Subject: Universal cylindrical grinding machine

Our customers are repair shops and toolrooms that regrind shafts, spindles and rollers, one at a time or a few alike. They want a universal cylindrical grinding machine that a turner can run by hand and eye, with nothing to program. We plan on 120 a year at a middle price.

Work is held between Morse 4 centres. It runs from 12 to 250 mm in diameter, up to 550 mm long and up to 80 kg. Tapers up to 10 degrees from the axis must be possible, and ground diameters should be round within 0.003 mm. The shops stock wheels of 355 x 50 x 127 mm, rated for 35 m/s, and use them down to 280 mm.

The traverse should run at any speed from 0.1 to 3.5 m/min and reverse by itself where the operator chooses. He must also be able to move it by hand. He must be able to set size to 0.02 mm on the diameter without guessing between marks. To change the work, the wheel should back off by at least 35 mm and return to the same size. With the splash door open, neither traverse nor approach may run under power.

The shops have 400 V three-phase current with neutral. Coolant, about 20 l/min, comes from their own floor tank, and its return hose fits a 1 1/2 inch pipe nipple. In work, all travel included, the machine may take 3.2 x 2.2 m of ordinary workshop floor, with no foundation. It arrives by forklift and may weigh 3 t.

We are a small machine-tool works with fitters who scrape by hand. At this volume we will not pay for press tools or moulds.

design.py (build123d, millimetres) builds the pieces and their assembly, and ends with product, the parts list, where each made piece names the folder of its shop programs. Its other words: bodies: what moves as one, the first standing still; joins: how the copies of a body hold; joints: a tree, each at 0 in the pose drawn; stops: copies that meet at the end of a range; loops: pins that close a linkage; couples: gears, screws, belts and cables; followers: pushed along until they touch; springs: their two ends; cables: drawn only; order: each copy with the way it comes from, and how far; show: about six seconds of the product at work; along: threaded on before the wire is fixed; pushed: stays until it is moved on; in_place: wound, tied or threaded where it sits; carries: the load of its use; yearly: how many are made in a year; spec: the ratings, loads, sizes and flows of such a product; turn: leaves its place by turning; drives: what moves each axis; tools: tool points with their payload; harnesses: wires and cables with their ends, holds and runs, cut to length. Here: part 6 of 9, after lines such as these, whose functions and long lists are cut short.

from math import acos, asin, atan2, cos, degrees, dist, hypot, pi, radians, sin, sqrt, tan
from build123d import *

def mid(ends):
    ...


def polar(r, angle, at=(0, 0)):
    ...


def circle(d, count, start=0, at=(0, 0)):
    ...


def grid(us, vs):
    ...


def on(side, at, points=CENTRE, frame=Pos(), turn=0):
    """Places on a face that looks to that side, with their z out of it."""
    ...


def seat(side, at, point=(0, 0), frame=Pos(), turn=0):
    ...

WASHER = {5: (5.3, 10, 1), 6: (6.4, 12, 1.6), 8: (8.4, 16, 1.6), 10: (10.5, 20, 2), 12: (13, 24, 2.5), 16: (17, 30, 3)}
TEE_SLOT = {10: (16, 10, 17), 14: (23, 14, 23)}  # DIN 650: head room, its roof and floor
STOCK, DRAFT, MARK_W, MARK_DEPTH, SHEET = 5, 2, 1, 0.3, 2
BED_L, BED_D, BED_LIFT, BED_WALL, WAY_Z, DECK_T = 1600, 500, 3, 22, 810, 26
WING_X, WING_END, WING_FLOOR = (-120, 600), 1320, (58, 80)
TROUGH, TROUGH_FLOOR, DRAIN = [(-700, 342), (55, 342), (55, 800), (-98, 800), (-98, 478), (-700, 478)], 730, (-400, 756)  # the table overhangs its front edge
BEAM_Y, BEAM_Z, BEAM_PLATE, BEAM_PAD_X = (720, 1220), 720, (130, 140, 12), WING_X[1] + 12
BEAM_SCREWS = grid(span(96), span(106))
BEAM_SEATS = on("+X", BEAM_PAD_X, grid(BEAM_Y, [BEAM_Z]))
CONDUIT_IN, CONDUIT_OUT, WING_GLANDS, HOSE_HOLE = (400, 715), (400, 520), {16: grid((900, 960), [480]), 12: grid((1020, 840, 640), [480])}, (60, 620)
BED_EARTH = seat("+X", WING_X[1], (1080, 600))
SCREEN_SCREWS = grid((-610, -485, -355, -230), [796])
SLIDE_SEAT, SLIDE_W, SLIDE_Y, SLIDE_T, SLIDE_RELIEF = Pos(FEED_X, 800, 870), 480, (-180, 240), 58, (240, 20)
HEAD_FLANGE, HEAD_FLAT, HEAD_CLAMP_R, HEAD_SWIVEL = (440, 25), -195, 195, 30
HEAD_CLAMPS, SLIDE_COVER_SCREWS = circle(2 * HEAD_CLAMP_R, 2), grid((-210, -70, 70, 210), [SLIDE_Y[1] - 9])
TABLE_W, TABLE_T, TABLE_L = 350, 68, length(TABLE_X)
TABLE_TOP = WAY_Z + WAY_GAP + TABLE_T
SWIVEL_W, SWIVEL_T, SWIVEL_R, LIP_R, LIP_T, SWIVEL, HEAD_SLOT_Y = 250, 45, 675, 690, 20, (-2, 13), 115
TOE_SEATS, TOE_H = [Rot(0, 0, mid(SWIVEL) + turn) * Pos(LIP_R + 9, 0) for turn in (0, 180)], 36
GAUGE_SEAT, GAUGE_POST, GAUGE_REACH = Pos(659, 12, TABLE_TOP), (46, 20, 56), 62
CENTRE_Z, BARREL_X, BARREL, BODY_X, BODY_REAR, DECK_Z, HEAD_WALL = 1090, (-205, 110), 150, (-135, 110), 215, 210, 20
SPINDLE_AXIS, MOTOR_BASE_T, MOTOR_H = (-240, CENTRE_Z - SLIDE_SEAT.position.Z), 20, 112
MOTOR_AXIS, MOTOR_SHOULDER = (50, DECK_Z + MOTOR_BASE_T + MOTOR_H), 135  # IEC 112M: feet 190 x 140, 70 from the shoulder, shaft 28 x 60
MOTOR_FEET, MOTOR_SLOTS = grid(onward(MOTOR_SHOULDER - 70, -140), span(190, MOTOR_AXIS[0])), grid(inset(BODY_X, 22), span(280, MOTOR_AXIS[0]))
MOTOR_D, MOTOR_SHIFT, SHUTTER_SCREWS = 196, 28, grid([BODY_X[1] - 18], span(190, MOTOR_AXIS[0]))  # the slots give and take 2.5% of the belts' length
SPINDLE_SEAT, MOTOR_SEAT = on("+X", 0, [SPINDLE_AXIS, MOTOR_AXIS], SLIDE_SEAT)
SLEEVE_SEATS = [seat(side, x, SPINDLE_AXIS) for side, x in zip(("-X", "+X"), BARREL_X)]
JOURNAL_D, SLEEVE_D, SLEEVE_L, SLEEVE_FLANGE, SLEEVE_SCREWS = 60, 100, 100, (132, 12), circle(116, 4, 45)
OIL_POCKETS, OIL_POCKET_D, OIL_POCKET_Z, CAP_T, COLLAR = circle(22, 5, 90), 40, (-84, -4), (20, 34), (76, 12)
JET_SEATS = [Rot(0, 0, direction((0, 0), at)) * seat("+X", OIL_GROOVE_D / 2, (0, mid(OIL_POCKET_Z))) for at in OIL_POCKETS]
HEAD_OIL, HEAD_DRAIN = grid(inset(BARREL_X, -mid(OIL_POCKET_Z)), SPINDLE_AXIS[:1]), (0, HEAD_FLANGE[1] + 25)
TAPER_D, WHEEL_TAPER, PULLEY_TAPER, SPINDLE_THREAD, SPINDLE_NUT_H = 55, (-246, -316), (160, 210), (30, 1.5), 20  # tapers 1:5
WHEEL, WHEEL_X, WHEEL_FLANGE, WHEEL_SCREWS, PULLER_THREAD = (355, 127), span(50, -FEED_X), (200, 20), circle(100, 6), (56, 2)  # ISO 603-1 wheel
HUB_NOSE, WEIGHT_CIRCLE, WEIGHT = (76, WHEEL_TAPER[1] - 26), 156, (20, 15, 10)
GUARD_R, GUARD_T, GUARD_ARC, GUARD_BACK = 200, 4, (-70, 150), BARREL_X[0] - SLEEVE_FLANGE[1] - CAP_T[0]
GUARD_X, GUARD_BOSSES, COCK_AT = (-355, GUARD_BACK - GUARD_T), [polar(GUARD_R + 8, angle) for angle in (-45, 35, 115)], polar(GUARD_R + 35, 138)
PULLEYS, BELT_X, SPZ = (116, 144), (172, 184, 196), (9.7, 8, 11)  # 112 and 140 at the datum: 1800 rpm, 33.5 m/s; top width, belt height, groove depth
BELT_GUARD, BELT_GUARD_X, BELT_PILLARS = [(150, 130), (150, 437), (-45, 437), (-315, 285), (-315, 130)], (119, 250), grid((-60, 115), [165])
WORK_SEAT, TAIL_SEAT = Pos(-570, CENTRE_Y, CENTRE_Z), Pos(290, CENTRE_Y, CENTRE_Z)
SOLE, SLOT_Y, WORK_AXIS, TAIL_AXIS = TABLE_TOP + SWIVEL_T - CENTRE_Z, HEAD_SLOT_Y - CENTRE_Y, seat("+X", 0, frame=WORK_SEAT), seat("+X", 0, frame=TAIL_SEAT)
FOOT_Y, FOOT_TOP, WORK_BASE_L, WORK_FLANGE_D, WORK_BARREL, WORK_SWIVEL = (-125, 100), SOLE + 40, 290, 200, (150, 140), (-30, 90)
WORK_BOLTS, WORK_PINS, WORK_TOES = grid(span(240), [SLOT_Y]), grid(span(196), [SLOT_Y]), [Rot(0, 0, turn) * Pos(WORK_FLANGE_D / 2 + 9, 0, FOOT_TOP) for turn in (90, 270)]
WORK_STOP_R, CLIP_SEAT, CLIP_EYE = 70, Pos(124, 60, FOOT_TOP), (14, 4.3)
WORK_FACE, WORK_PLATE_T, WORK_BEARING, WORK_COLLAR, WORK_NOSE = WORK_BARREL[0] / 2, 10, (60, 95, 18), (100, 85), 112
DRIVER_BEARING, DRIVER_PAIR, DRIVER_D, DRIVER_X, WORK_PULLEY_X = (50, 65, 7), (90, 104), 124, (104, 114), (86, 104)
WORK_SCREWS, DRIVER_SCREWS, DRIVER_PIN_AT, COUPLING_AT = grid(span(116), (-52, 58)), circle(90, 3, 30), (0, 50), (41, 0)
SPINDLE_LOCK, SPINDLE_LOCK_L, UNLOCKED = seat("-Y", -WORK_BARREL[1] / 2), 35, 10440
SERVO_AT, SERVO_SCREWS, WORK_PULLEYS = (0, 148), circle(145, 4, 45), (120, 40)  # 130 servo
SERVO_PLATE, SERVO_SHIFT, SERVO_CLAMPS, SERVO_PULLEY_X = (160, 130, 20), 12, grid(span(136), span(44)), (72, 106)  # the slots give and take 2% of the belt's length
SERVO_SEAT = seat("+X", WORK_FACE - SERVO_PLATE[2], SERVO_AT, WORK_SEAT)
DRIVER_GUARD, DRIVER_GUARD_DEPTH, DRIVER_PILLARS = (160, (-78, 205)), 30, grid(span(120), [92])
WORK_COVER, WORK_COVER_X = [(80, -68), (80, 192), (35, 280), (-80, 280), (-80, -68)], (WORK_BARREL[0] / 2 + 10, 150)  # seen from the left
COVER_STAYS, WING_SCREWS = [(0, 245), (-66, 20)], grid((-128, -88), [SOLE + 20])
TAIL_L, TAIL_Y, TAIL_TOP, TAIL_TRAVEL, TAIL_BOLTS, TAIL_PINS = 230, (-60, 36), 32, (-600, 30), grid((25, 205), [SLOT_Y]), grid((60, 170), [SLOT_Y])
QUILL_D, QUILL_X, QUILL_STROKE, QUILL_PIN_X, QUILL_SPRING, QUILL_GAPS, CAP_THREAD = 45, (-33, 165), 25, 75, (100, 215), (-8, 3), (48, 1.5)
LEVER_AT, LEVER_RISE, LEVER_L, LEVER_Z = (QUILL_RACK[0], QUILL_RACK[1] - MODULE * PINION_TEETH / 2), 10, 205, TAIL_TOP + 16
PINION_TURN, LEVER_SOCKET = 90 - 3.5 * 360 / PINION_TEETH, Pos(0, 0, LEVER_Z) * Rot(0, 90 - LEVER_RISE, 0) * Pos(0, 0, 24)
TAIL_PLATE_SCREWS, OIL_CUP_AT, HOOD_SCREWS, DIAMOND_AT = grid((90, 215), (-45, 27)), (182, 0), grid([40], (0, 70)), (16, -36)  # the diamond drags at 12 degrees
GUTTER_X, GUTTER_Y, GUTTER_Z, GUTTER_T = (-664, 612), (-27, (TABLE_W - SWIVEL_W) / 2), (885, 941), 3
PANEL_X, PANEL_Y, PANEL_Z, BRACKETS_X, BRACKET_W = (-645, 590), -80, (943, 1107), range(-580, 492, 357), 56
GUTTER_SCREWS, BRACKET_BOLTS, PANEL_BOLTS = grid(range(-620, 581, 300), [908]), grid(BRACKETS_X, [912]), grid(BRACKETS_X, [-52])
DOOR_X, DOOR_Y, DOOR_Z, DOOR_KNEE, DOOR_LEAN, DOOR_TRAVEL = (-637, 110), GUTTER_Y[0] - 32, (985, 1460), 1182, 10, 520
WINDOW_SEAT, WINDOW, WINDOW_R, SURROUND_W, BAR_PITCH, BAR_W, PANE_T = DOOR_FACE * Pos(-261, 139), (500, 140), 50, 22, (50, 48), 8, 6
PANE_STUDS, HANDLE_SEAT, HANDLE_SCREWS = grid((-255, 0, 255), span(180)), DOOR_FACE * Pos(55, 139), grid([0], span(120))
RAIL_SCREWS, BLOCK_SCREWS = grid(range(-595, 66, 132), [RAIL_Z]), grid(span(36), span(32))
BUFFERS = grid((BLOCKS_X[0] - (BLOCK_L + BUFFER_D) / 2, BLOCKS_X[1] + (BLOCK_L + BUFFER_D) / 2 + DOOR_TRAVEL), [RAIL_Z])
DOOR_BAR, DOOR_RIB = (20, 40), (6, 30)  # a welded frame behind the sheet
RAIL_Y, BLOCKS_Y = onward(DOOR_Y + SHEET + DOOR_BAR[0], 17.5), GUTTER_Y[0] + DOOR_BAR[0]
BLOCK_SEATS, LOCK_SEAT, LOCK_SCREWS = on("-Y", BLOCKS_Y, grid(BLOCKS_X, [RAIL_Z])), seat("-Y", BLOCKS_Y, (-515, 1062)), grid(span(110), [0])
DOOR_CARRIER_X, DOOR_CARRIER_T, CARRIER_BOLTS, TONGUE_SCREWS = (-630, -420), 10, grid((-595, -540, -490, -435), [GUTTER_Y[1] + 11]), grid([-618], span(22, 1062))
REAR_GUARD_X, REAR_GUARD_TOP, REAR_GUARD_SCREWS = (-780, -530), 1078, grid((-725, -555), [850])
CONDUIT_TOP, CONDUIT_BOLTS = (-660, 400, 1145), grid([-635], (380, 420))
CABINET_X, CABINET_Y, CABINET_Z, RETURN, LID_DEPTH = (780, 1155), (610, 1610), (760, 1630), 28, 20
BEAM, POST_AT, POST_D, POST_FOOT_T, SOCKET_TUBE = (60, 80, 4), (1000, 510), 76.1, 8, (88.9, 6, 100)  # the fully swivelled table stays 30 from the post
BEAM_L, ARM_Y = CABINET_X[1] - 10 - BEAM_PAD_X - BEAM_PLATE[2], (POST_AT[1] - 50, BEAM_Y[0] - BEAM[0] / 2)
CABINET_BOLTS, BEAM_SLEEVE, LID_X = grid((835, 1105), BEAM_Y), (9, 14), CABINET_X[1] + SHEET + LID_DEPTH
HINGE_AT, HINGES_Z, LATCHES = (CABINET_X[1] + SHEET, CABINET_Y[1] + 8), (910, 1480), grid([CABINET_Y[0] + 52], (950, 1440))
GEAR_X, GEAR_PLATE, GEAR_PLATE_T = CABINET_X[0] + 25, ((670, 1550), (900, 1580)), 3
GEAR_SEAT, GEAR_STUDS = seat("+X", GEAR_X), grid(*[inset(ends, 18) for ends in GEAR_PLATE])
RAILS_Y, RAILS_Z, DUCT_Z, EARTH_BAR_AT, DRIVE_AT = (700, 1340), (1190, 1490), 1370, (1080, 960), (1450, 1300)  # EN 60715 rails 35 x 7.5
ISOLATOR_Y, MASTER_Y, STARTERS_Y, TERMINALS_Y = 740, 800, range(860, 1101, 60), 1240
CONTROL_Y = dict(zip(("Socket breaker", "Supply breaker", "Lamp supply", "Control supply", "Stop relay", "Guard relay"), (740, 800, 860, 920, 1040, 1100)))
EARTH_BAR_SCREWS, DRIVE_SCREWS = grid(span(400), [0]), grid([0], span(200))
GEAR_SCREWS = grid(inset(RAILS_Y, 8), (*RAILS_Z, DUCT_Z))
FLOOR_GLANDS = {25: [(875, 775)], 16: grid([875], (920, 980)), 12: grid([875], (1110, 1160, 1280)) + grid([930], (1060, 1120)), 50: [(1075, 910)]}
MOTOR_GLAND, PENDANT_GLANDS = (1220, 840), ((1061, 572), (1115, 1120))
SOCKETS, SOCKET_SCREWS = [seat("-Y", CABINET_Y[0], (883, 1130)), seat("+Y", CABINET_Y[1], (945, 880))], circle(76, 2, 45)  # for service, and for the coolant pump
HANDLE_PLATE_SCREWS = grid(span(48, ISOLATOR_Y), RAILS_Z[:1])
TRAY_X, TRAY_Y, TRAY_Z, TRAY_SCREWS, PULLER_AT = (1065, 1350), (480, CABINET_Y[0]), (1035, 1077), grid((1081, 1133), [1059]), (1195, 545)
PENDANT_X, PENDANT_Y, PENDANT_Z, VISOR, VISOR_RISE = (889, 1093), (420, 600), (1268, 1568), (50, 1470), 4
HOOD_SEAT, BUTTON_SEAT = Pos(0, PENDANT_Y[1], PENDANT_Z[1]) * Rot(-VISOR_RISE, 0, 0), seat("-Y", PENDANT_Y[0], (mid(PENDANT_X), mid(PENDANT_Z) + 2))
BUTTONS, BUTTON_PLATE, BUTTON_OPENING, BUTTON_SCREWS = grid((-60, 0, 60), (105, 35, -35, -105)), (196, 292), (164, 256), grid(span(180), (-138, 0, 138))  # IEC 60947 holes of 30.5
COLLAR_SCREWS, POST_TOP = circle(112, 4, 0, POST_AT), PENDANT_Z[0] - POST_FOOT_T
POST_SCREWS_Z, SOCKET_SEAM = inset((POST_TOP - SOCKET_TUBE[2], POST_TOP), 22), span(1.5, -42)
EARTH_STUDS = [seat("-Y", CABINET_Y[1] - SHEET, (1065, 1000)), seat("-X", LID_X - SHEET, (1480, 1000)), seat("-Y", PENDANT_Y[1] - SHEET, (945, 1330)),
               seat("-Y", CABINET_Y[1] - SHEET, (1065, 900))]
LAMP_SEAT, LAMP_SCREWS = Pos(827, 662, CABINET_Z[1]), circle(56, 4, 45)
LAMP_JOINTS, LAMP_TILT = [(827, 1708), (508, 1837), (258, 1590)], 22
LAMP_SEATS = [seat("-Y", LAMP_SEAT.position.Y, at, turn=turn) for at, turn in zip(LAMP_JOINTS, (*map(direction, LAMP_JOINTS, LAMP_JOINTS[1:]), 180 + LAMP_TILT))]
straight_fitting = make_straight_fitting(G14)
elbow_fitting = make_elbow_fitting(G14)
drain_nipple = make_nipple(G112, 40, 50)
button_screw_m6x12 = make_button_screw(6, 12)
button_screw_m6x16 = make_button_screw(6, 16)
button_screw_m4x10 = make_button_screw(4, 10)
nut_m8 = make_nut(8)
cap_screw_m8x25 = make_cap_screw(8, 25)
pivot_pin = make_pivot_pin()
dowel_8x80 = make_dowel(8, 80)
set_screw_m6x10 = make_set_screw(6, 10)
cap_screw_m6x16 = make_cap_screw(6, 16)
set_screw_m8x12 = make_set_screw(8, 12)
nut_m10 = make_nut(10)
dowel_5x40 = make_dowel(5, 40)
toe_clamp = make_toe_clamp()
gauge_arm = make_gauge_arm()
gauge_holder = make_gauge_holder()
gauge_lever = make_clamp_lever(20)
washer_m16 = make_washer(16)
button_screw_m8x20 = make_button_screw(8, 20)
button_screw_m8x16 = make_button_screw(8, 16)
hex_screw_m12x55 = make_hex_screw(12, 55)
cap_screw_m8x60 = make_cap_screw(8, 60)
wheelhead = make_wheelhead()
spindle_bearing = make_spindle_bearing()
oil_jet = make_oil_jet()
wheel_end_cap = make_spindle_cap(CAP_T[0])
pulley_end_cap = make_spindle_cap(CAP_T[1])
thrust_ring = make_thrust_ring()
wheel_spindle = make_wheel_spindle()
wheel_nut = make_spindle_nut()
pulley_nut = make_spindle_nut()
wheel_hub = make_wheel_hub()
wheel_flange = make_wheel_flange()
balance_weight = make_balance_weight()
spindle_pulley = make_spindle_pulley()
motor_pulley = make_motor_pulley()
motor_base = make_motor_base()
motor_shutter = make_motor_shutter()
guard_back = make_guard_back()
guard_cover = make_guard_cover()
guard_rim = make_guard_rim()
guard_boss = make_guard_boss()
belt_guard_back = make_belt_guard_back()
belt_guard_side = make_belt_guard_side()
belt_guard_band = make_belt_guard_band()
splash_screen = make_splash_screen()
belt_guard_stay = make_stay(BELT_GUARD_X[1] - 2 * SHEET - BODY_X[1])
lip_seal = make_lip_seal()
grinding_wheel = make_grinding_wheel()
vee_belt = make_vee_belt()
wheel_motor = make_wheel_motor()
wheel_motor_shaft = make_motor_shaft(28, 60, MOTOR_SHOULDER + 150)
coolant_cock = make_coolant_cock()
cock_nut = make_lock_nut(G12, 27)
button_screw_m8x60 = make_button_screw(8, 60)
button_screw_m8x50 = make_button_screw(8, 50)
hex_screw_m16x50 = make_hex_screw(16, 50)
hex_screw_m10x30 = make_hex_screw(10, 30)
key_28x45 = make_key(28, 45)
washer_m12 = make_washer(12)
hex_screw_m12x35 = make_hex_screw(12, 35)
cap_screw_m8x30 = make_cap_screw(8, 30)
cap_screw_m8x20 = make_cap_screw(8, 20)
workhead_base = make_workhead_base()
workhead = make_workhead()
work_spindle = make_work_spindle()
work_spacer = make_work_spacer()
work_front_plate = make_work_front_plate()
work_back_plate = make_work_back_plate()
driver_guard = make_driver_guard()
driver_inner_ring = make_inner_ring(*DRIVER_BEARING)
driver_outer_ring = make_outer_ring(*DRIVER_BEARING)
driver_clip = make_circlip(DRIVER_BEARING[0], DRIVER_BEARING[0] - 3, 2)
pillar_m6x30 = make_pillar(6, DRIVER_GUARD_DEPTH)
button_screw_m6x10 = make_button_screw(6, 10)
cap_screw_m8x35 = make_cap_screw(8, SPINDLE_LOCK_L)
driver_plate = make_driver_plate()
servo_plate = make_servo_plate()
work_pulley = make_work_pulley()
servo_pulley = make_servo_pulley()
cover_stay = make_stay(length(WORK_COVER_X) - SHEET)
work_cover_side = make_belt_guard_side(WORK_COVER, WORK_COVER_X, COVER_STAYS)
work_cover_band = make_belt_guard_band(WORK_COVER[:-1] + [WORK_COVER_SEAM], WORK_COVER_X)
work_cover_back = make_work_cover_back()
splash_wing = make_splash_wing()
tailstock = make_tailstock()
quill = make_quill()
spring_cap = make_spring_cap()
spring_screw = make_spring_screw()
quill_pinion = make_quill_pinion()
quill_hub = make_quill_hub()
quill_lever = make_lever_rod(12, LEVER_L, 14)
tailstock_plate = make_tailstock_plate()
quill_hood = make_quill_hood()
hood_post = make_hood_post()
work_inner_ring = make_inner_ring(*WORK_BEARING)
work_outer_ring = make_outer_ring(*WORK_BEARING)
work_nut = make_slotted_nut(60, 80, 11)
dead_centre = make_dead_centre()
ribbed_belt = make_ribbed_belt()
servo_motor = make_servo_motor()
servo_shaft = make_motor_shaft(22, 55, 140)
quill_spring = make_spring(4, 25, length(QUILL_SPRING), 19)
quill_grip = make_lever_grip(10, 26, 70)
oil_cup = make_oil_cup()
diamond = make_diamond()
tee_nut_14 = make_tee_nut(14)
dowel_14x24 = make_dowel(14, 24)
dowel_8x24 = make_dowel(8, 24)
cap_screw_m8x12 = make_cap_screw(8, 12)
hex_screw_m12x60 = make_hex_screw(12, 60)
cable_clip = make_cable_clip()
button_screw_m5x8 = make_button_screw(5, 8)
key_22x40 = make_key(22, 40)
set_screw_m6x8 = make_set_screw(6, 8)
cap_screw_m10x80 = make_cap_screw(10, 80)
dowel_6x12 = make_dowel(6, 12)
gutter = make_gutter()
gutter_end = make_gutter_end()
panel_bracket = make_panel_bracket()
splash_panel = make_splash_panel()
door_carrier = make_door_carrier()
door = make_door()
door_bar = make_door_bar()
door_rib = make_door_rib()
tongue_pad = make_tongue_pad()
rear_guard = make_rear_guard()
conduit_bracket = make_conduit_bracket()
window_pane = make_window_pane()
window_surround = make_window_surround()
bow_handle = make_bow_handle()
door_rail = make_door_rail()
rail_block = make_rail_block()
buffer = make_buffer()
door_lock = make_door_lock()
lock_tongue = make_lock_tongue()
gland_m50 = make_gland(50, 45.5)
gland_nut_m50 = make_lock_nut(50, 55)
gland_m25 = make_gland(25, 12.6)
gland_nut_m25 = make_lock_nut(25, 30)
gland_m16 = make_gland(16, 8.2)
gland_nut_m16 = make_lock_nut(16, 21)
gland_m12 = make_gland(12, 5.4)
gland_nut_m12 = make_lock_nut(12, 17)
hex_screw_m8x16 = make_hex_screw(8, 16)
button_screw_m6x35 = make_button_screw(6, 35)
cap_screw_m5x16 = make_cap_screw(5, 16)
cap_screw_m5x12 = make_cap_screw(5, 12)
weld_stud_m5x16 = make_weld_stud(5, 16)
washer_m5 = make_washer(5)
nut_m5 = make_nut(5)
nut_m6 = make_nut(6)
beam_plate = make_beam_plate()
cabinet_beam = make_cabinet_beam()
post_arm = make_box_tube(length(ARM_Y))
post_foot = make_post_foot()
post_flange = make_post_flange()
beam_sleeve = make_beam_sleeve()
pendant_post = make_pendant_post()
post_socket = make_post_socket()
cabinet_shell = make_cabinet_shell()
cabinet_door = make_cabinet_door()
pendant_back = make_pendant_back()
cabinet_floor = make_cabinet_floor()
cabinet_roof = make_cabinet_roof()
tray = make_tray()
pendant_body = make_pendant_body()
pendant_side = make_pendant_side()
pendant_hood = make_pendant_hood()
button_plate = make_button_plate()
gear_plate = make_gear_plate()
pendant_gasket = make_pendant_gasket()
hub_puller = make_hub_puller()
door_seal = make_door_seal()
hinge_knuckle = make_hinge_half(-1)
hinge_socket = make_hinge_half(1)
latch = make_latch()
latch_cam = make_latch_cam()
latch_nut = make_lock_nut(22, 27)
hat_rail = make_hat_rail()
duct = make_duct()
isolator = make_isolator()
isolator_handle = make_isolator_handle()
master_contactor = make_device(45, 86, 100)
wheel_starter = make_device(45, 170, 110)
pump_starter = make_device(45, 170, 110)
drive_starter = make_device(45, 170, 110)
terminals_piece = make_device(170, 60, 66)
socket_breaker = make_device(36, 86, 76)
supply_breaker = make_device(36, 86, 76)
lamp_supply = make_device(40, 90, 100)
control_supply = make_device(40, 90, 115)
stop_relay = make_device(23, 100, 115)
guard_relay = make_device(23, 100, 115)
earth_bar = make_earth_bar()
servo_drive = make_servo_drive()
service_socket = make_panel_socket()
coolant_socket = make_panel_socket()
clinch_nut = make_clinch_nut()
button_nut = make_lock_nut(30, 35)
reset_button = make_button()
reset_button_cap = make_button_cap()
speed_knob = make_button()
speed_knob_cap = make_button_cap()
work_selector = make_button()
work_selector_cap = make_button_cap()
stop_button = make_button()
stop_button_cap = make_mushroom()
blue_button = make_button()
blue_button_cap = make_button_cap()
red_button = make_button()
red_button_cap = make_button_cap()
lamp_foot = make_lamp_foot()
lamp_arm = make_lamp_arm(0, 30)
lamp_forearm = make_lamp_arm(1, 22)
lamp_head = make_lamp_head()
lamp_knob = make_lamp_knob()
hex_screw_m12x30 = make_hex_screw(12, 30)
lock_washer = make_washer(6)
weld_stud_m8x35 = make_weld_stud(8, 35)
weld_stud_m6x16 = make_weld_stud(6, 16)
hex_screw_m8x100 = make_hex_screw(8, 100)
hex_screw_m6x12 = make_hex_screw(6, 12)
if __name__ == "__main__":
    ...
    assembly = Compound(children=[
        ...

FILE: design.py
        GAUGE_SEAT * Pos(-12, 0, GAUGE_POST[2] - 9) * cap_screw_m8x60,  # Cap screw M8x60-1
        GAUGE_SEAT * Pos(0, 0, GAUGE_POST[2]) * gauge_arm,  # Gauge arm-1
        GAUGE_SEAT * Pos(GAUGE_REACH, 0, GAUGE_POST[2]) * gauge_holder,  # Gauge holder-1
        GAUGE_SEAT * Pos(GAUGE_REACH, 0, GAUGE_POST[2] + 8) * button_screw_m6x16,  # Button screw M6x16-7
        seat("+X", GAUGE_REACH + 20, (0, GAUGE_POST[2] - 30), GAUGE_SEAT) * cap_screw_m6x16,  # Cap screw M6x16-3
        GAUGE_SEAT * Pos(12, 0, GAUGE_POST[2] + 8) * Rot(0, 0, -20) * gauge_lever,  # Gauge lever-1
        SLIDE_SEAT * wheelhead,  # Wheelhead-1
        SLIDE_SEAT * SLEEVE_SEATS[0] * spindle_bearing,  # Spindle bearing-1
        SLIDE_SEAT * SLEEVE_SEATS[1] * spindle_bearing,  # Spindle bearing-2
        *[place * oil_jet for place in [SLIDE_SEAT * frame * jet for frame in SLEEVE_SEATS for jet in JET_SEATS]],  # Oil jet
        SPINDLE_SEAT * wheel_spindle,  # Wheel spindle-1
        SLIDE_SEAT * SLEEVE_SEATS[0] * Pos(0, 0, SLEEVE_FLANGE[1]) * wheel_end_cap,  # Wheel end cap-1
        SLIDE_SEAT * SLEEVE_SEATS[0] * Pos(0, 0, SLEEVE_FLANGE[1] + CAP_T[0]) * lip_seal,  # Lip seal-1
        SLIDE_SEAT * SLEEVE_SEATS[1] * Pos(0, 0, SLEEVE_FLANGE[1]) * pulley_end_cap,  # Pulley end cap-1
        SLIDE_SEAT * SLEEVE_SEATS[1] * Pos(0, 0, SLEEVE_FLANGE[1] + CAP_T[1]) * lip_seal,  # Lip seal-2
        SLIDE_SEAT * SLEEVE_SEATS[1] * Pos(0, 0, SLEEVE_FLANGE[1]) * thrust_ring,  # Thrust ring-1
        *[place * button_screw_m8x60 for place in on("+Z", SLEEVE_FLANGE[1] + CAP_T[1], SLEEVE_SCREWS, SLIDE_SEAT * SLEEVE_SEATS[1])],  # Button screw M8x60
        SPINDLE_SEAT * Pos(0, 0, GUARD_BACK) * guard_back,  # Guard back-1
        SPINDLE_SEAT * guard_rim,  # Guard rim-1
        *[place * guard_boss for place in on("+Z", 0, GUARD_BOSSES, SPINDLE_SEAT)],  # Guard boss
        SPINDLE_SEAT * Pos(*COCK_AT, GUARD_X[1]) * Rot(0, 180, 0) * coolant_cock,  # Coolant cock-1
        SPINDLE_SEAT * Pos(*COCK_AT, GUARD_BACK) * cock_nut,  # Cock nut-1
        *[place * button_screw_m8x50 for place in on("+Z", SLEEVE_FLANGE[1] + CAP_T[0] + GUARD_T, SLEEVE_SCREWS, SLIDE_SEAT * SLEEVE_SEATS[0])],  # Button screw M8x50
        *[place * elbow_fitting for place in on("+Z", SPINDLE_AXIS[1] + BARREL / 2, HEAD_OIL, SLIDE_SEAT, 150)],  # Elbow fitting
        seat("+Y", BODY_REAR, HEAD_DRAIN, SLIDE_SEAT) * straight_fitting,  # Straight fitting-16
        *[place * washer_m16 for place in on("+Z", HEAD_FLANGE[1], HEAD_CLAMPS, SLIDE_SEAT)],  # Washer M16
        *[place * hex_screw_m16x50 for place in on("+Z", HEAD_FLANGE[1] + WASHER[16][2], HEAD_CLAMPS, SLIDE_SEAT)],  # Hex screw M16x50
        SLIDE_SEAT * Pos(0, 0, DECK_Z) * motor_base,  # Motor base-1
        MOTOR_SEAT * wheel_motor,  # Wheel motor-1
        MOTOR_SEAT * Pos(0, 0, MOTOR_SHOULDER) * wheel_motor_shaft,  # Wheel motor shaft-1
        *[place * hex_screw_m10x30 for place in on("+Z", DECK_Z + MOTOR_BASE_T + 14, MOTOR_FEET[::2], SLIDE_SEAT)],  # Hex screw M10x30
        *[place * hex_screw_m10x30 for place in on("+Z", DECK_Z + MOTOR_BASE_T + 14, MOTOR_FEET[1::2], SLIDE_SEAT)],  # Hex screw M10x30
        SLIDE_SEAT * Pos(0, 0, DECK_Z + MOTOR_BASE_T) * motor_shutter,  # Motor shutter-1
        *[place * hex_screw_m6x12 for place in on("+Z", DECK_Z + MOTOR_BASE_T + SHEET, SHUTTER_SCREWS, SLIDE_SEAT)],  # Hex screw M6x12
        MOTOR_SEAT * Pos(0, 0, MOTOR_SHOULDER + 30) * key_28x45,  # Key 28x45-1
        MOTOR_SEAT * motor_pulley,  # Motor pulley-1
        seat("+X", 26, (0, MOTOR_SHOULDER + 12), MOTOR_SEAT) * set_screw_m8x12,  # Set screw M8x12-4
        *[place * washer_m12 for place in on("+Z", DECK_Z + MOTOR_BASE_T, MOTOR_SLOTS, SLIDE_SEAT)],  # Washer M12
        *[place * hex_screw_m12x35 for place in on("+Z", DECK_Z + MOTOR_BASE_T + WASHER[12][2], MOTOR_SLOTS, SLIDE_SEAT)],  # Hex screw M12x35
        SPINDLE_SEAT * spindle_pulley,  # Spindle pulley-1
        SPINDLE_SEAT * Pos(0, 0, PULLEY_TAPER[1] + 2) * pulley_nut,  # Pulley nut-1
        SPINDLE_SEAT * wheel_hub,  # Wheel hub-1
        SPINDLE_SEAT * grinding_wheel,  # Grinding wheel-1
        seat("-Z", WHEEL_X[0] - WHEEL_FLANGE[1], frame=SPINDLE_SEAT) * wheel_flange,  # Wheel flange-1
        *[place * cap_screw_m8x30 for place in on("+Z", -8, WHEEL_SCREWS, seat("-Z", WHEEL_X[0] - WHEEL_FLANGE[1], frame=SPINDLE_SEAT))],  # Cap screw M8x30
        seat("-Z", WHEEL_X[0] - WHEEL_FLANGE[1], frame=SPINDLE_SEAT) * Pos(polar(WEIGHT_CIRCLE / 2, 180)) * balance_weight,  # Balance weight-1
        seat("-Z", WHEEL_X[0] - WHEEL_FLANGE[1], frame=SPINDLE_SEAT) * Pos(polar(WEIGHT_CIRCLE / 2, 60)) * balance_weight,  # Balance weight-2
        seat("-Z", WHEEL_X[0] - WHEEL_FLANGE[1], frame=SPINDLE_SEAT) * Pos(polar(WEIGHT_CIRCLE / 2, -60)) * balance_weight,  # Balance weight-3
        *[place * set_screw_m6x10 for place in on("+Z", 0, circle(WEIGHT_CIRCLE, 3, 60), seat("-Z", WHEEL_X[0] - WHEEL_FLANGE[1], frame=SPINDLE_SEAT))],  # Set screw M6x10
        seat("-Z", WHEEL_TAPER[1] - 2, frame=SPINDLE_SEAT) * wheel_nut,  # Wheel nut-1
        SPINDLE_SEAT * Pos(0, 0, GUARD_X[0]) * guard_cover,  # Guard cover-1
        *[place * cap_screw_m8x20 for place in on("-Z", GUARD_X[0] - GUARD_T, GUARD_BOSSES, SPINDLE_SEAT)],  # Cap screw M8x20
        seat("+X", BODY_X[1], frame=SLIDE_SEAT) * belt_guard_back,  # Belt guard back-1
        *[place * vee_belt for place in [seat("+X", x, frame=SLIDE_SEAT) for x in BELT_X]],  # Vee belt
        *[place * belt_guard_stay for place in on("+X", BODY_X[1] + SHEET, BELT_PILLARS, SLIDE_SEAT)],  # Belt guard stay
        SLIDE_SEAT * belt_guard_side,  # Belt guard side-1
        SLIDE_SEAT * belt_guard_band,  # Belt guard band-1
        *[place * button_screw_m8x16 for place in on("+X", BELT_GUARD_X[1], BELT_PILLARS, SLIDE_SEAT)],  # Button screw M8x16
        Pos(0, BED_D) * splash_screen,  # Splash screen-1
        *[place * button_screw_m8x16 for place in on("+Y", BED_D + SHEET, SCREEN_SCREWS)],  # Button screw M8x16
        *[place * tee_nut_14 for place in on("+Z", SOLE - TEE_SLOT[14][1], WORK_BOLTS, WORK_SEAT)],  # Tee nut 14
        WORK_SEAT * workhead_base,  # Workhead base-1
        *[place * dowel_14x24 for place in on("+Z", SOLE - 5, WORK_PINS, WORK_SEAT)],  # Dowel 14x24
        WORK_SEAT * Pos(0, 0, FOOT_TOP) * pivot_pin,  # Pivot pin-3
        WORK_SEAT * Pos(WORK_STOP_R, 0, FOOT_TOP - 18) * dowel_8x24,  # Dowel 8x24-1
        seat("-Y", FOOT_Y[0], frame=WORK_SEAT) * splash_wing,  # Splash wing-1
        *[place * cap_screw_m8x12 for place in on("-Y", FOOT_Y[0] - SHEET, WING_SCREWS, WORK_SEAT)],  # Cap screw M8x12
        *[place * washer_m12 for place in on("+Z", FOOT_TOP, WORK_BOLTS, WORK_SEAT)],  # Washer M12
        *[place * hex_screw_m12x60 for place in on("+Z", FOOT_TOP + WASHER[12][2], WORK_BOLTS, WORK_SEAT)],  # Hex screw M12x60
        WORK_SEAT * CLIP_SEAT * cable_clip,  # Cable clip-1
        WORK_SEAT * CLIP_SEAT * Pos(0, 0, 1) * button_screw_m5x8,  # Button screw M5x8-1
        WORK_SEAT * workhead,  # Workhead-1
        WORK_AXIS * Pos(0, 0, WORK_BARREL[0] / 2 - WORK_BEARING[2]) * work_inner_ring,  # Work inner ring-1
        WORK_AXIS * Pos(0, 0, WORK_BARREL[0] / 2 - WORK_BEARING[2]) * work_outer_ring,  # Work outer ring-1
        WORK_AXIS * Pos(0, 0, WORK_FACE) * work_front_plate,  # Work front plate-1
        *[place * cap_screw_m8x20 for place in on("+Z", WORK_FACE + WORK_PLATE_T, WORK_SCREWS, WORK_AXIS)],  # Cap screw M8x20
        WORK_AXIS * work_spindle,  # Work spindle-1
        WORK_AXIS * work_spacer,  # Work spacer-1
        WORK_AXIS * Pos(0, 0, -WORK_FACE) * work_inner_ring,  # Work inner ring-2
        WORK_AXIS * Pos(0, 0, -WORK_FACE) * work_outer_ring,  # Work outer ring-2
        seat("-X", -WORK_FACE, frame=WORK_SEAT) * work_nut,  # Work nut-1
        WORK_SEAT * SPINDLE_LOCK * cap_screw_m8x35,  # Cap screw M8x35-1
        seat("-X", -WORK_FACE, frame=WORK_SEAT) * work_back_plate,  # Work back plate-1
        *[place * button_screw_m8x20 for place in on("-X", -WORK_FACE - WORK_PLATE_T, WORK_SCREWS, WORK_SEAT)],  # Button screw M8x20

        SERVO_SEAT * servo_plate,  # Servo plate-1
        SERVO_SEAT * servo_motor,  # Servo motor-1
        SERVO_SEAT * servo_shaft,  # Servo shaft-1
        *[place * cap_screw_m8x20 for place in on("-Z", -12, SERVO_SCREWS, SERVO_SEAT)],  # Cap screw M8x20
        SERVO_SEAT * Pos(0, 0, 27.5) * key_22x40,  # Key 22x40-1
        WORK_AXIS * Pos(SERVO_AT) * servo_pulley,  # Servo pulley-1
        seat("+X", 19, (SERVO_AT[1], SERVO_PULLEY_X[0] + 9), WORK_AXIS) * set_screw_m6x8,  # Set screw M6x8-1
        *[place * cap_screw_m8x20 for place in on("+Z", SERVO_PLATE[2] + WORK_PLATE_T, SERVO_CLAMPS, SERVO_SEAT)],  # Cap screw M8x20
        WORK_AXIS * work_pulley,  # Work pulley-1
        *[WORK_AXIS * Pos(0, 0, x) * driver_inner_ring for x in (DRIVER_PAIR[0], mid(DRIVER_PAIR))],  # Driver inner ring
        *[WORK_AXIS * Pos(0, 0, x) * driver_outer_ring for x in (DRIVER_PAIR[0], mid(DRIVER_PAIR))],  # Driver outer ring
        WORK_AXIS * Pos(0, 0, DRIVER_PAIR[1]) * driver_clip,  # Driver clip-1
        WORK_AXIS * driver_plate,  # Driver plate-1
        *[place * cap_screw_m6x16 for place in on("+Z", DRIVER_X[1], DRIVER_SCREWS, WORK_AXIS)],  # Cap screw M6x16
        WORK_AXIS * Pos(*DRIVER_PIN_AT, DRIVER_X[1]) * nut_m10,  # Nut M10-4
        WORK_AXIS * Pos(*DRIVER_PIN_AT, DRIVER_X[0] + 81) * cap_screw_m10x80,  # Cap screw M10x80-1
        WORK_AXIS * ribbed_belt,  # Ribbed belt-1
        *[place * pillar_m6x30 for place in on("+Z", WORK_FACE + WORK_PLATE_T, DRIVER_PILLARS, WORK_AXIS)],  # Pillar M6x30
        seat("-X", WORK_FACE + WORK_PLATE_T + DRIVER_GUARD_DEPTH + SHEET, frame=WORK_SEAT) * driver_guard,  # Driver guard-1
        *[place * button_screw_m6x10 for place in on("+Z", WORK_FACE + WORK_PLATE_T + DRIVER_GUARD_DEPTH + SHEET, DRIVER_PILLARS, WORK_AXIS)],  # Button screw M6x10
        *[place * cover_stay for place in on("+Z", 10, COVER_STAYS, seat("-X", -WORK_BARREL[0] / 2, frame=WORK_SEAT))],  # Cover stay
        WORK_SEAT * Rot(0, 0, 180) * work_cover_side,  # Work cover side-1
        WORK_SEAT * Rot(0, 0, 180) * work_cover_band,  # Work cover band-1
        WORK_SEAT * Rot(0, 0, 180) * work_cover_back,  # Work cover back-1
        *[place * button_screw_m8x16 for place in on("+Z", WORK_COVER_X[1] - WORK_BARREL[0] / 2, COVER_STAYS, seat("-X", -WORK_BARREL[0] / 2, frame=WORK_SEAT))],  # Button screw M8x16
        WORK_AXIS * Pos(0, 0, WORK_NOSE) * dead_centre,  # Dead centre-1
        *[place * toe_clamp for place in [WORK_SEAT * toe for toe in WORK_TOES]],  # Toe clamp
        *[place * hex_screw_m12x55 for place in [WORK_SEAT * toe * Pos(0, 0, TOE_H) for toe in WORK_TOES]],  # Hex screw M12x55
        *[place * tee_nut_14 for place in on("+Z", SOLE - TEE_SLOT[14][1], TAIL_BOLTS, TAIL_SEAT)],  # Tee nut 14
        TAIL_SEAT * tailstock,  # Tailstock-1
        *[place * dowel_14x24 for place in on("+Z", SOLE - 5, TAIL_PINS, TAIL_SEAT)],  # Dowel 14x24
        TAIL_SEAT * quill,  # Quill-1
        TAIL_SEAT * Pos(QUILL_PIN_X, 0, TAIL_TOP - 13) * dowel_6x12,  # Dowel 6x12-1
        seat("-X", QUILL_X[0], frame=TAIL_SEAT) * dead_centre,  # Dead centre-2
        TAIL_AXIS * Pos(0, 0, QUILL_SPRING[0]) * quill_spring,  # Quill spring-1
        TAIL_AXIS * spring_cap,  # Spring cap-1
        TAIL_AXIS * spring_screw,  # Spring screw-1
        TAIL_SEAT * Pos(LEVER_AT) * Rot(0, 0, PINION_TURN) * quill_pinion,  # Quill pinion-1
        TAIL_SEAT * Pos(0, 0, TAIL_TOP) * tailstock_plate,  # Tailstock plate-1
        *[place * button_screw_m6x12 for place in on("+Z", TAIL_TOP + 4, TAIL_PLATE_SCREWS, TAIL_SEAT)],  # Button screw M6x12
        TAIL_SEAT * Pos(*OIL_CUP_AT, TAIL_TOP + 4) * oil_cup,  # Oil cup-1
        seat("+Y", TAIL_Y[1], DIAMOND_AT, TAIL_SEAT) * diamond,  # Diamond-1
        TAIL_SEAT * Pos(HOOD_SCREWS[1][0], TAIL_Y[0] + 10, TAIL_TOP) * hood_post,  # Hood post-1
        TAIL_SEAT * quill_hood,  # Quill hood-1
        *[place * button_screw_m6x12 for place in on("-Y", TAIL_Y[0] - SHEET, HOOD_SCREWS, TAIL_SEAT)],  # Button screw M6x12
        TAIL_SEAT * Pos(LEVER_AT) * quill_hub,  # Quill hub-1
        seat("-Y", 20, (0, LEVER_Z), TAIL_SEAT * Pos(LEVER_AT)) * dowel_5x40,  # Dowel 5x40-3
        TAIL_SEAT * Pos(LEVER_AT) * LEVER_SOCKET * quill_lever,  # Quill lever-1
        TAIL_SEAT * Pos(LEVER_AT) * LEVER_SOCKET * Pos(0, 0, LEVER_L) * quill_grip,  # Quill grip-1
        *[place * washer_m12 for place in on("+Z", FOOT_TOP, TAIL_BOLTS, TAIL_SEAT)],  # Washer M12
        *[place * hex_screw_m12x60 for place in on("+Z", FOOT_TOP + WASHER[12][2], TAIL_BOLTS, TAIL_SEAT)],  # Hex screw M12x60
        Pos() * gutter,  # Gutter-1
        *[seat("+X", x) * gutter_end for x in (GUTTER_X[0] - GUTTER_T, GUTTER_X[1])],  # Gutter end
        *[place * panel_bracket for place in on("+Z", 0, grid(BRACKETS_X, [0]))],  # Panel bracket
        *[place * hex_screw_m8x16 for place in on("-Y", GUTTER_Y[0] - GUTTER_T, BRACKET_BOLTS)],  # Hex screw M8x16
        *[place * nut_m8 for place in on("+Y", GUTTER_Y[0] + GUTTER_T, BRACKET_BOLTS)],  # Nut M8
        *[place * hex_screw_m8x16 for place in on("-Y", GUTTER_Y[1] - GUTTER_T, GUTTER_SCREWS)],  # Hex screw M8x16
        Pos() * door_carrier,  # Door carrier-1
        *[place * cap_screw_m8x25 for place in on("+Z", TABLE_TOP + SWIVEL_T + DOOR_CARRIER_T, CARRIER_BOLTS)],  # Cap screw M8x25
        LOCK_SEAT * door_lock,  # Door lock-1
        *[place * cap_screw_m5x16 for place in on("-Z", -GUTTER_T - DOOR_CARRIER_T, LOCK_SCREWS, LOCK_SEAT)],  # Cap screw M5x16
        Pos() * door,  # Door-1
        Pos() * door_bar,  # Door bar-1
        *[seat("+X", x) * door_rib for x in (DOOR_X[0], DOOR_X[1] - DOOR_RIB[0])],  # Door rib
        *[place * weld_stud_m5x16 for place in on("-Z", -SHEET, PANE_STUDS, WINDOW_SEAT)],  # Weld stud M5x16
        seat("-Z", -SHEET, frame=WINDOW_SEAT) * window_pane,  # Window pane-1
        *[place * washer_m5 for place in on("-Z", -SHEET - PANE_T, PANE_STUDS, WINDOW_SEAT)],  # Washer M5
        *[place * nut_m5 for place in on("-Z", -SHEET - PANE_T - WASHER[5][2], PANE_STUDS, WINDOW_SEAT)],  # Nut M5
        WINDOW_SEAT * window_surround,  # Window surround-1
        HANDLE_SEAT * Pos(0, 0, 0.05) * bow_handle,  # Bow handle-1
        *[place * button_screw_m6x12 for place in on("-Z", -SHEET, HANDLE_SCREWS, HANDLE_SEAT)],  # Button screw M6x12
        Pos() * door_rail,  # Door rail-1
        *[place * rail_block for place in BLOCK_SEATS],  # Rail block
        LOCK_SEAT * lock_tongue,  # Lock tongue-1
        seat("-Y", RAIL_Y[0]) * tongue_pad,  # Tongue pad-1
        *[place * button_screw_m6x35 for place in on("-Y", DOOR_Y, RAIL_SCREWS + TONGUE_SCREWS)],  # Button screw M6x35
        *[place * buffer for place in on("+Y", RAIL_Y[1], BUFFERS)],  # Buffer
        *[place * cap_screw_m5x16 for place in [place for frame in BLOCK_SEATS for place in on("-Z", -GUTTER_T - DOOR_CARRIER_T, BLOCK_SCREWS, frame)]],  # Cap screw M5x16
        Pos() * splash_panel,  # Splash panel-1
        *[place * button_screw_m6x12 for place in on("-Z", PANEL_Z[0] - GUTTER_T, PANEL_BOLTS)],  # Button screw M6x12
        *[place * nut_m6 for place in on("+Z", PANEL_Z[0] + SHEET, PANEL_BOLTS)],  # Nut M6
        Pos() * rear_guard,  # Rear guard-1
        *[place * hex_screw_m8x16 for place in on("+Y", TABLE_W + GUTTER_T, REAR_GUARD_SCREWS)],  # Hex screw M8x16
        Pos() * conduit_bracket,  # Conduit bracket-1
        *[place * button_screw_m6x16 for place in on("+Z", REAR_GUARD_TOP + GUTTER_T, CONDUIT_BOLTS)],  # Button screw M6x16
        *[place * nut_m6 for place in on("-Z", REAR_GUARD_TOP - GUTTER_T, CONDUIT_BOLTS)],  # Nut M6
        *[place * gland_m50 for place in on("-X", CONDUIT_TOP[0], [CONDUIT_TOP[1:]])],  # Gland M50
        *[place * gland_nut_m50 for place in on("+X", CONDUIT_TOP[0] + GUTTER_T, [CONDUIT_TOP[1:]])],  # Gland nut M50
        seat("-X", -BED_L / 2, CONDUIT_IN) * gland_m50,  # Gland M50-2
        seat("+X", BED_L / 2, CONDUIT_OUT) * gland_m50,  # Gland M50-3
        BEAM_SEATS[0] * beam_plate,  # Beam plate-1
        BEAM_SEATS[0] * Pos(0, 0, BEAM_PLATE[2]) * cabinet_beam,  # Cabinet beam-1
        seat("-Y", ARM_Y[1], (POST_AT[0], BEAM_Z)) * post_arm,  # Post arm-1
        *[place * beam_sleeve for place in on("+Z", CABINET_Z[0], CABINET_BOLTS[0::2])],  # Beam sleeve
        Pos(*POST_AT, CABINET_Z[0]) * post_foot,  # Post foot-1
        Pos(POST_AT) * pendant_post,  # Pendant post-1
        BEAM_SEATS[1] * beam_plate,  # Beam plate-2
        BEAM_SEATS[1] * Pos(0, 0, BEAM_PLATE[2]) * cabinet_beam,  # Cabinet beam-2
        *[place * beam_sleeve for place in on("+Z", CABINET_Z[0], CABINET_BOLTS[1::2])],  # Beam sleeve
        *[place * hex_screw_m12x30 for place in [place for frame in BEAM_SEATS for place in on("+Z", BEAM_PLATE[2], BEAM_SCREWS, frame)]],  # Hex screw M12x30
        Pos() * cabinet_shell,  # Cabinet shell-1
        Pos() * cabinet_floor,  # Cabinet floor-1
        Pos() * cabinet_roof,  # Cabinet roof-1
        *[place * hinge_knuckle for place in [Pos(*HINGE_AT, z) for z in HINGES_Z]],  # Hinge knuckle
        *[place * weld_stud_m8x35 for place in on("+X", CABINET_X[0] + SHEET, GEAR_STUDS)],  # Weld stud M8x35
        EARTH_STUDS[0] * weld_stud_m6x16,  # Weld stud M6x16-1
        EARTH_STUDS[0] * Pos(0, 0, 0.8) * lock_washer,  # Lock washer-1
        EARTH_STUDS[0] * Pos(0, 0, WASHER[6][2] + 1.8) * nut_m6,  # Nut M6-7
        EARTH_STUDS[3] * weld_stud_m6x16,  # Weld stud M6x16-2
        EARTH_STUDS[3] * Pos(0, 0, 0.8) * lock_washer,  # Lock washer-2
        EARTH_STUDS[3] * Pos(0, 0, WASHER[6][2] + 1.8) * nut_m6,  # Nut M6-8
        *[place * nut_m8 for place in on("-X", GEAR_X - GEAR_PLATE_T, GEAR_STUDS)],  # Nut M8
        GEAR_SEAT * gear_plate,  # Gear plate-1
        *[place * hat_rail for place in on("+X", GEAR_X, grid([0], RAILS_Z))],  # Hat rail
        GEAR_SEAT * Pos(0, DUCT_Z) * duct,  # Duct-1
        *[place * button_screw_m5x8 for place in on("+X", GEAR_X + 1, GEAR_SCREWS)],  # Button screw M5x8
        GEAR_SEAT * Pos(EARTH_BAR_AT) * earth_bar,  # Earth bar-1
        *[place * cap_screw_m5x12 for place in on("+Z", 5, EARTH_BAR_SCREWS, GEAR_SEAT * Pos(EARTH_BAR_AT))],  # Cap screw M5x12
        GEAR_SEAT * Pos(DRIVE_AT) * servo_drive,  # Servo drive-1
        *[place * cap_screw_m5x12 for place in on("+Z", 5, DRIVE_SCREWS, GEAR_SEAT * Pos(DRIVE_AT))],  # Cap screw M5x12
        *[place * isolator for place in on("+X", GEAR_X, grid([ISOLATOR_Y], RAILS_Z[:1]))],  # Isolator
        *[place * master_contactor for place in on("+X", GEAR_X, grid([MASTER_Y], RAILS_Z[:1]))],  # Master contactor
        *[place * wheel_starter for place in on("+X", GEAR_X, grid(STARTERS_Y[:1], RAILS_Z[:1]))],  # Wheel starter
        *[place * pump_starter for place in on("+X", GEAR_X, grid(STARTERS_Y[1:4], RAILS_Z[:1]))],  # Pump starter
        *[place * drive_starter for place in on("+X", GEAR_X, grid(STARTERS_Y[4:], RAILS_Z[:1]))],  # Drive starter
        *[place * terminals_piece for place in on("+X", GEAR_X, grid([TERMINALS_Y], RAILS_Z[:1]))],  # Terminals
        seat("+X", GEAR_X, (CONTROL_Y["Socket breaker"], RAILS_Z[1])) * socket_breaker,  # Socket breaker-1
        seat("+X", GEAR_X, (CONTROL_Y["Supply breaker"], RAILS_Z[1])) * supply_breaker,  # Supply breaker-1
        seat("+X", GEAR_X, (CONTROL_Y["Lamp supply"], RAILS_Z[1])) * lamp_supply,  # Lamp supply-1
        seat("+X", GEAR_X, (CONTROL_Y["Control supply"], RAILS_Z[1])) * control_supply,  # Control supply-1
        seat("+X", GEAR_X, (CONTROL_Y["Stop relay"], RAILS_Z[1])) * stop_relay,  # Stop relay-1
        seat("+X", GEAR_X, (CONTROL_Y["Guard relay"], RAILS_Z[1])) * guard_relay,  # Guard relay-1
        *[place * nut_m8 for place in on("+X", GEAR_X, GEAR_STUDS)],  # Nut M8
        *[place * gland_m25 for place in on("-Z", CABINET_Z[0], FLOOR_GLANDS[25])],  # Gland M25
        *[place * gland_nut_m25 for place in on("+Z", CABINET_Z[0] + SHEET, FLOOR_GLANDS[25])],  # Gland nut M25
        *[place * gland_m16 for place in on("-Z", CABINET_Z[0], FLOOR_GLANDS[16])],  # Gland M16
        *[place * gland_nut_m16 for place in on("+Z", CABINET_Z[0] + SHEET, FLOOR_GLANDS[16])],  # Gland nut M16
        *[place * gland_m12 for place in on("-Z", CABINET_Z[0], FLOOR_GLANDS[12])],  # Gland M12
        *[place * gland_nut_m12 for place in on("+Z", CABINET_Z[0] + SHEET, FLOOR_GLANDS[12])],  # Gland nut M12
        *[place * gland_m50 for place in on("-Z", CABINET_Z[0], FLOOR_GLANDS[50])],  # Gland M50
        *[place * gland_nut_m50 for place in on("+Z", CABINET_Z[0] + SHEET, FLOOR_GLANDS[50])],  # Gland nut M50
        *[place * gland_m16 for place in on("-X", CABINET_X[0], [MOTOR_GLAND])],  # Gland M16
        *[place * gland_nut_m16 for place in on("+X", CABINET_X[0] + SHEET, [MOTOR_GLAND])],  # Gland nut M16
        *[place * gland_m25 for place in on("-Y", CABINET_Y[0], PENDANT_GLANDS[1:])],  # Gland M25
        *[place * gland_nut_m25 for place in on("+Y", CABINET_Y[0] + SHEET, PENDANT_GLANDS[1:])],  # Gland nut M25
        SOCKETS[0] * service_socket,  # Service socket-1
        *[place * button_screw_m4x10 for place in on("-Z", -SHEET, SOCKET_SCREWS, SOCKETS[0])],  # Button screw M4x10
        SOCKETS[1] * coolant_socket,  # Coolant socket-1
        *[place * button_screw_m4x10 for place in on("-Z", -SHEET, SOCKET_SCREWS, SOCKETS[1])],  # Button screw M4x10
        *[place * hex_screw_m8x100 for place in on("+Z", CABINET_Z[0] + SHEET, CABINET_BOLTS)],  # Hex screw M8x100
        *[place * nut_m8 for place in on("-Z", CABINET_Z[0] - BEAM[1], CABINET_BOLTS)],  # Nut M8
        Pos(0, 0, TRAY_Z[0]) * tray,  # Tray-1
        *[place * button_screw_m6x12 for place in on("-Y", CABINET_Y[0] - SHEET, TRAY_SCREWS)],  # Button screw M6x12
        *[place * nut_m6 for place in on("+Y", CABINET_Y[0] + SHEET, TRAY_SCREWS)],  # Nut M6
        Pos(*PULLER_AT, TRAY_Z[0] + SHEET) * hub_puller,  # Hub puller-1
        Pos(*PULLER_AT, TRAY_Z[0] + SHEET + 52) * hex_screw_m16x50,  # Hex screw M16x50-3
        LAMP_SEAT * lamp_foot,  # Lamp foot-1
        LAMP_SEATS[0] * lamp_arm,  # Lamp arm-1
        *[place * lamp_knob for place in [LAMP_SEATS[0] * Pos(x, 0, 20) for x in (0, dist(*LAMP_JOINTS[:2]))]],  # Lamp knob
        LAMP_SEATS[1] * lamp_forearm,  # Lamp forearm-1
        LAMP_SEATS[2] * lamp_head,  # Lamp head-1
        *[place * button_screw_m6x12 for place in on("-Z", -SHEET, LAMP_SCREWS, LAMP_SEAT)],  # Button screw M6x12
        Pos() * pendant_body,  # Pendant body-1
        *[place * clinch_nut for place in on("-Z", -SHEET, BUTTON_SCREWS, BUTTON_SEAT)],  # Clinch nut
        seat("-Y", PENDANT_Y[1]) * pendant_back,  # Pendant back-1
        EARTH_STUDS[2] * weld_stud_m6x16,  # Weld stud M6x16-3
        EARTH_STUDS[2] * Pos(0, 0, 0.8) * lock_washer,  # Lock washer-3
        EARTH_STUDS[2] * Pos(0, 0, WASHER[6][2] + 1.8) * nut_m6,  # Nut M6-11
        seat("+X", PENDANT_X[0]) * pendant_side,  # Pendant side-1
        seat("+X", PENDANT_X[1] - SHEET) * pendant_side,  # Pendant side-2
        HOOD_SEAT * pendant_hood,  # Pendant hood-1
        Pos(0, 0, PENDANT_Z[0] - POST_FOOT_T) * post_flange,  # Post flange-1
        Pos(*POST_AT, PENDANT_Z[0] - POST_FOOT_T) * post_socket,  # Post socket-1
        *[place * hex_screw_m6x12 for place in on("+Z", PENDANT_Z[0] + SHEET, COLLAR_SCREWS)],  # Hex screw M6x12
        *[place * gland_m25 for place in on("-Z", PENDANT_Z[0], PENDANT_GLANDS[:1])],  # Gland M25
        *[place * gland_nut_m25 for place in on("+Z", PENDANT_Z[0] + SHEET, PENDANT_GLANDS[:1])],  # Gland nut M25
        *[place * cap_screw_m8x12 for place in on("+Y", POST_AT[1] + SOCKET_TUBE[0] / 2, grid(POST_AT[:1], POST_SCREWS_Z))],  # Cap screw M8x12
        BUTTON_SEAT * pendant_gasket,  # Pendant gasket-1
        BUTTON_SEAT * Pos(0, 0, SHEET) * button_plate,  # Button plate-1
        *[place * reset_button for place in on("+Z", 2 * SHEET, BUTTONS[:1], BUTTON_SEAT)],  # Reset button
        *[place * reset_button_cap for place in on("+Z", 2 * SHEET, BUTTONS[:1], BUTTON_SEAT)],  # Reset button cap
        *[place * speed_knob for place in on("+Z", 2 * SHEET, BUTTONS[1:2], BUTTON_SEAT)],  # Speed knob
        *[place * speed_knob_cap for place in on("+Z", 2 * SHEET, BUTTONS[1:2], BUTTON_SEAT)],  # Speed knob cap
        *[place * work_selector for place in on("+Z", 2 * SHEET, BUTTONS[2:3], BUTTON_SEAT)],  # Work selector
        *[place * work_selector_cap for place in on("+Z", 2 * SHEET, BUTTONS[2:3], BUTTON_SEAT)],  # Work selector cap
        *[place * stop_button for place in on("+Z", 2 * SHEET, BUTTONS[3:4], BUTTON_SEAT)],  # Stop button
        *[place * stop_button_cap for place in on("+Z", 2 * SHEET, BUTTONS[3:4], BUTTON_SEAT)],  # Stop button cap
        *[place * blue_button for place in on("+Z", 2 * SHEET, BUTTONS[4:8], BUTTON_SEAT)],  # Blue button
        *[place * blue_button_cap for place in on("+Z", 2 * SHEET, BUTTONS[4:8], BUTTON_SEAT)],  # Blue button cap
        *[place * red_button for place in on("+Z", 2 * SHEET, BUTTONS[8:], BUTTON_SEAT)],  # Red button
        *[place * red_button_cap for place in on("+Z", 2 * SHEET, BUTTONS[8:], BUTTON_SEAT)],  # Red button cap
        *[place * button_nut for place in on("-Z", SHEET, BUTTONS, BUTTON_SEAT)],  # Button nut
        *[place * button_screw_m4x10 for place in on("+Z", 2 * SHEET, BUTTON_SCREWS, BUTTON_SEAT)],  # Button screw M4x10
        seat("+X", LID_X) * Rot(180, 0, 0) * cabinet_door,  # Cabinet door-1
        *[place * hinge_socket for place in [Pos(*HINGE_AT, z) for z in HINGES_Z]],  # Hinge socket
        EARTH_STUDS[1] * weld_stud_m6x16,  # Weld stud M6x16-4
        EARTH_STUDS[1] * Pos(0, 0, 0.8) * lock_washer,  # Lock washer-4
        EARTH_STUDS[1] * Pos(0, 0, WASHER[6][2] + 1.8) * nut_m6,  # Nut M6-12
        seat("+X", CABINET_X[1]) * door_seal,  # Door seal-1
        seat("+X", LID_X, (ISOLATOR_Y, RAILS_Z[0])) * isolator_handle,  # Isolator handle-1
        *[place * button_screw_m4x10 for place in on("-X", LID_X - SHEET, HANDLE_PLATE_SCREWS)],  # Button screw M4x10
        *[place * latch for place in on("+X", LID_X, LATCHES)],  # Latch
        *[place * latch_nut for place in on("-X", LID_X - SHEET, LATCHES)],  # Latch nut
        *[place * latch_cam for place in on("+X", LID_X, LATCHES, turn=90)],  # Latch cam
        Pos(*HINGE_AT, HINGES_Z[0] - 40) * dowel_8x80,  # Dowel 8x80-2
        Pos(*HINGE_AT, HINGES_Z[1] - 40) * dowel_8x80,  # Dowel 8x80-3
        *[place * gland_m16 for place in on("+X", WING_X[1], WING_GLANDS[16])],  # Gland M16
        *[place * gland_m12 for place in on("+X", WING_X[1], WING_GLANDS[12])],  # Gland M12
        BED_EARTH * Pos(0, 0, 1) * hex_screw_m6x12,  # Hex screw M6x12-7
        seat("+Y", BED_D, DRAIN) * drain_nipple,  # Drain nipple-1
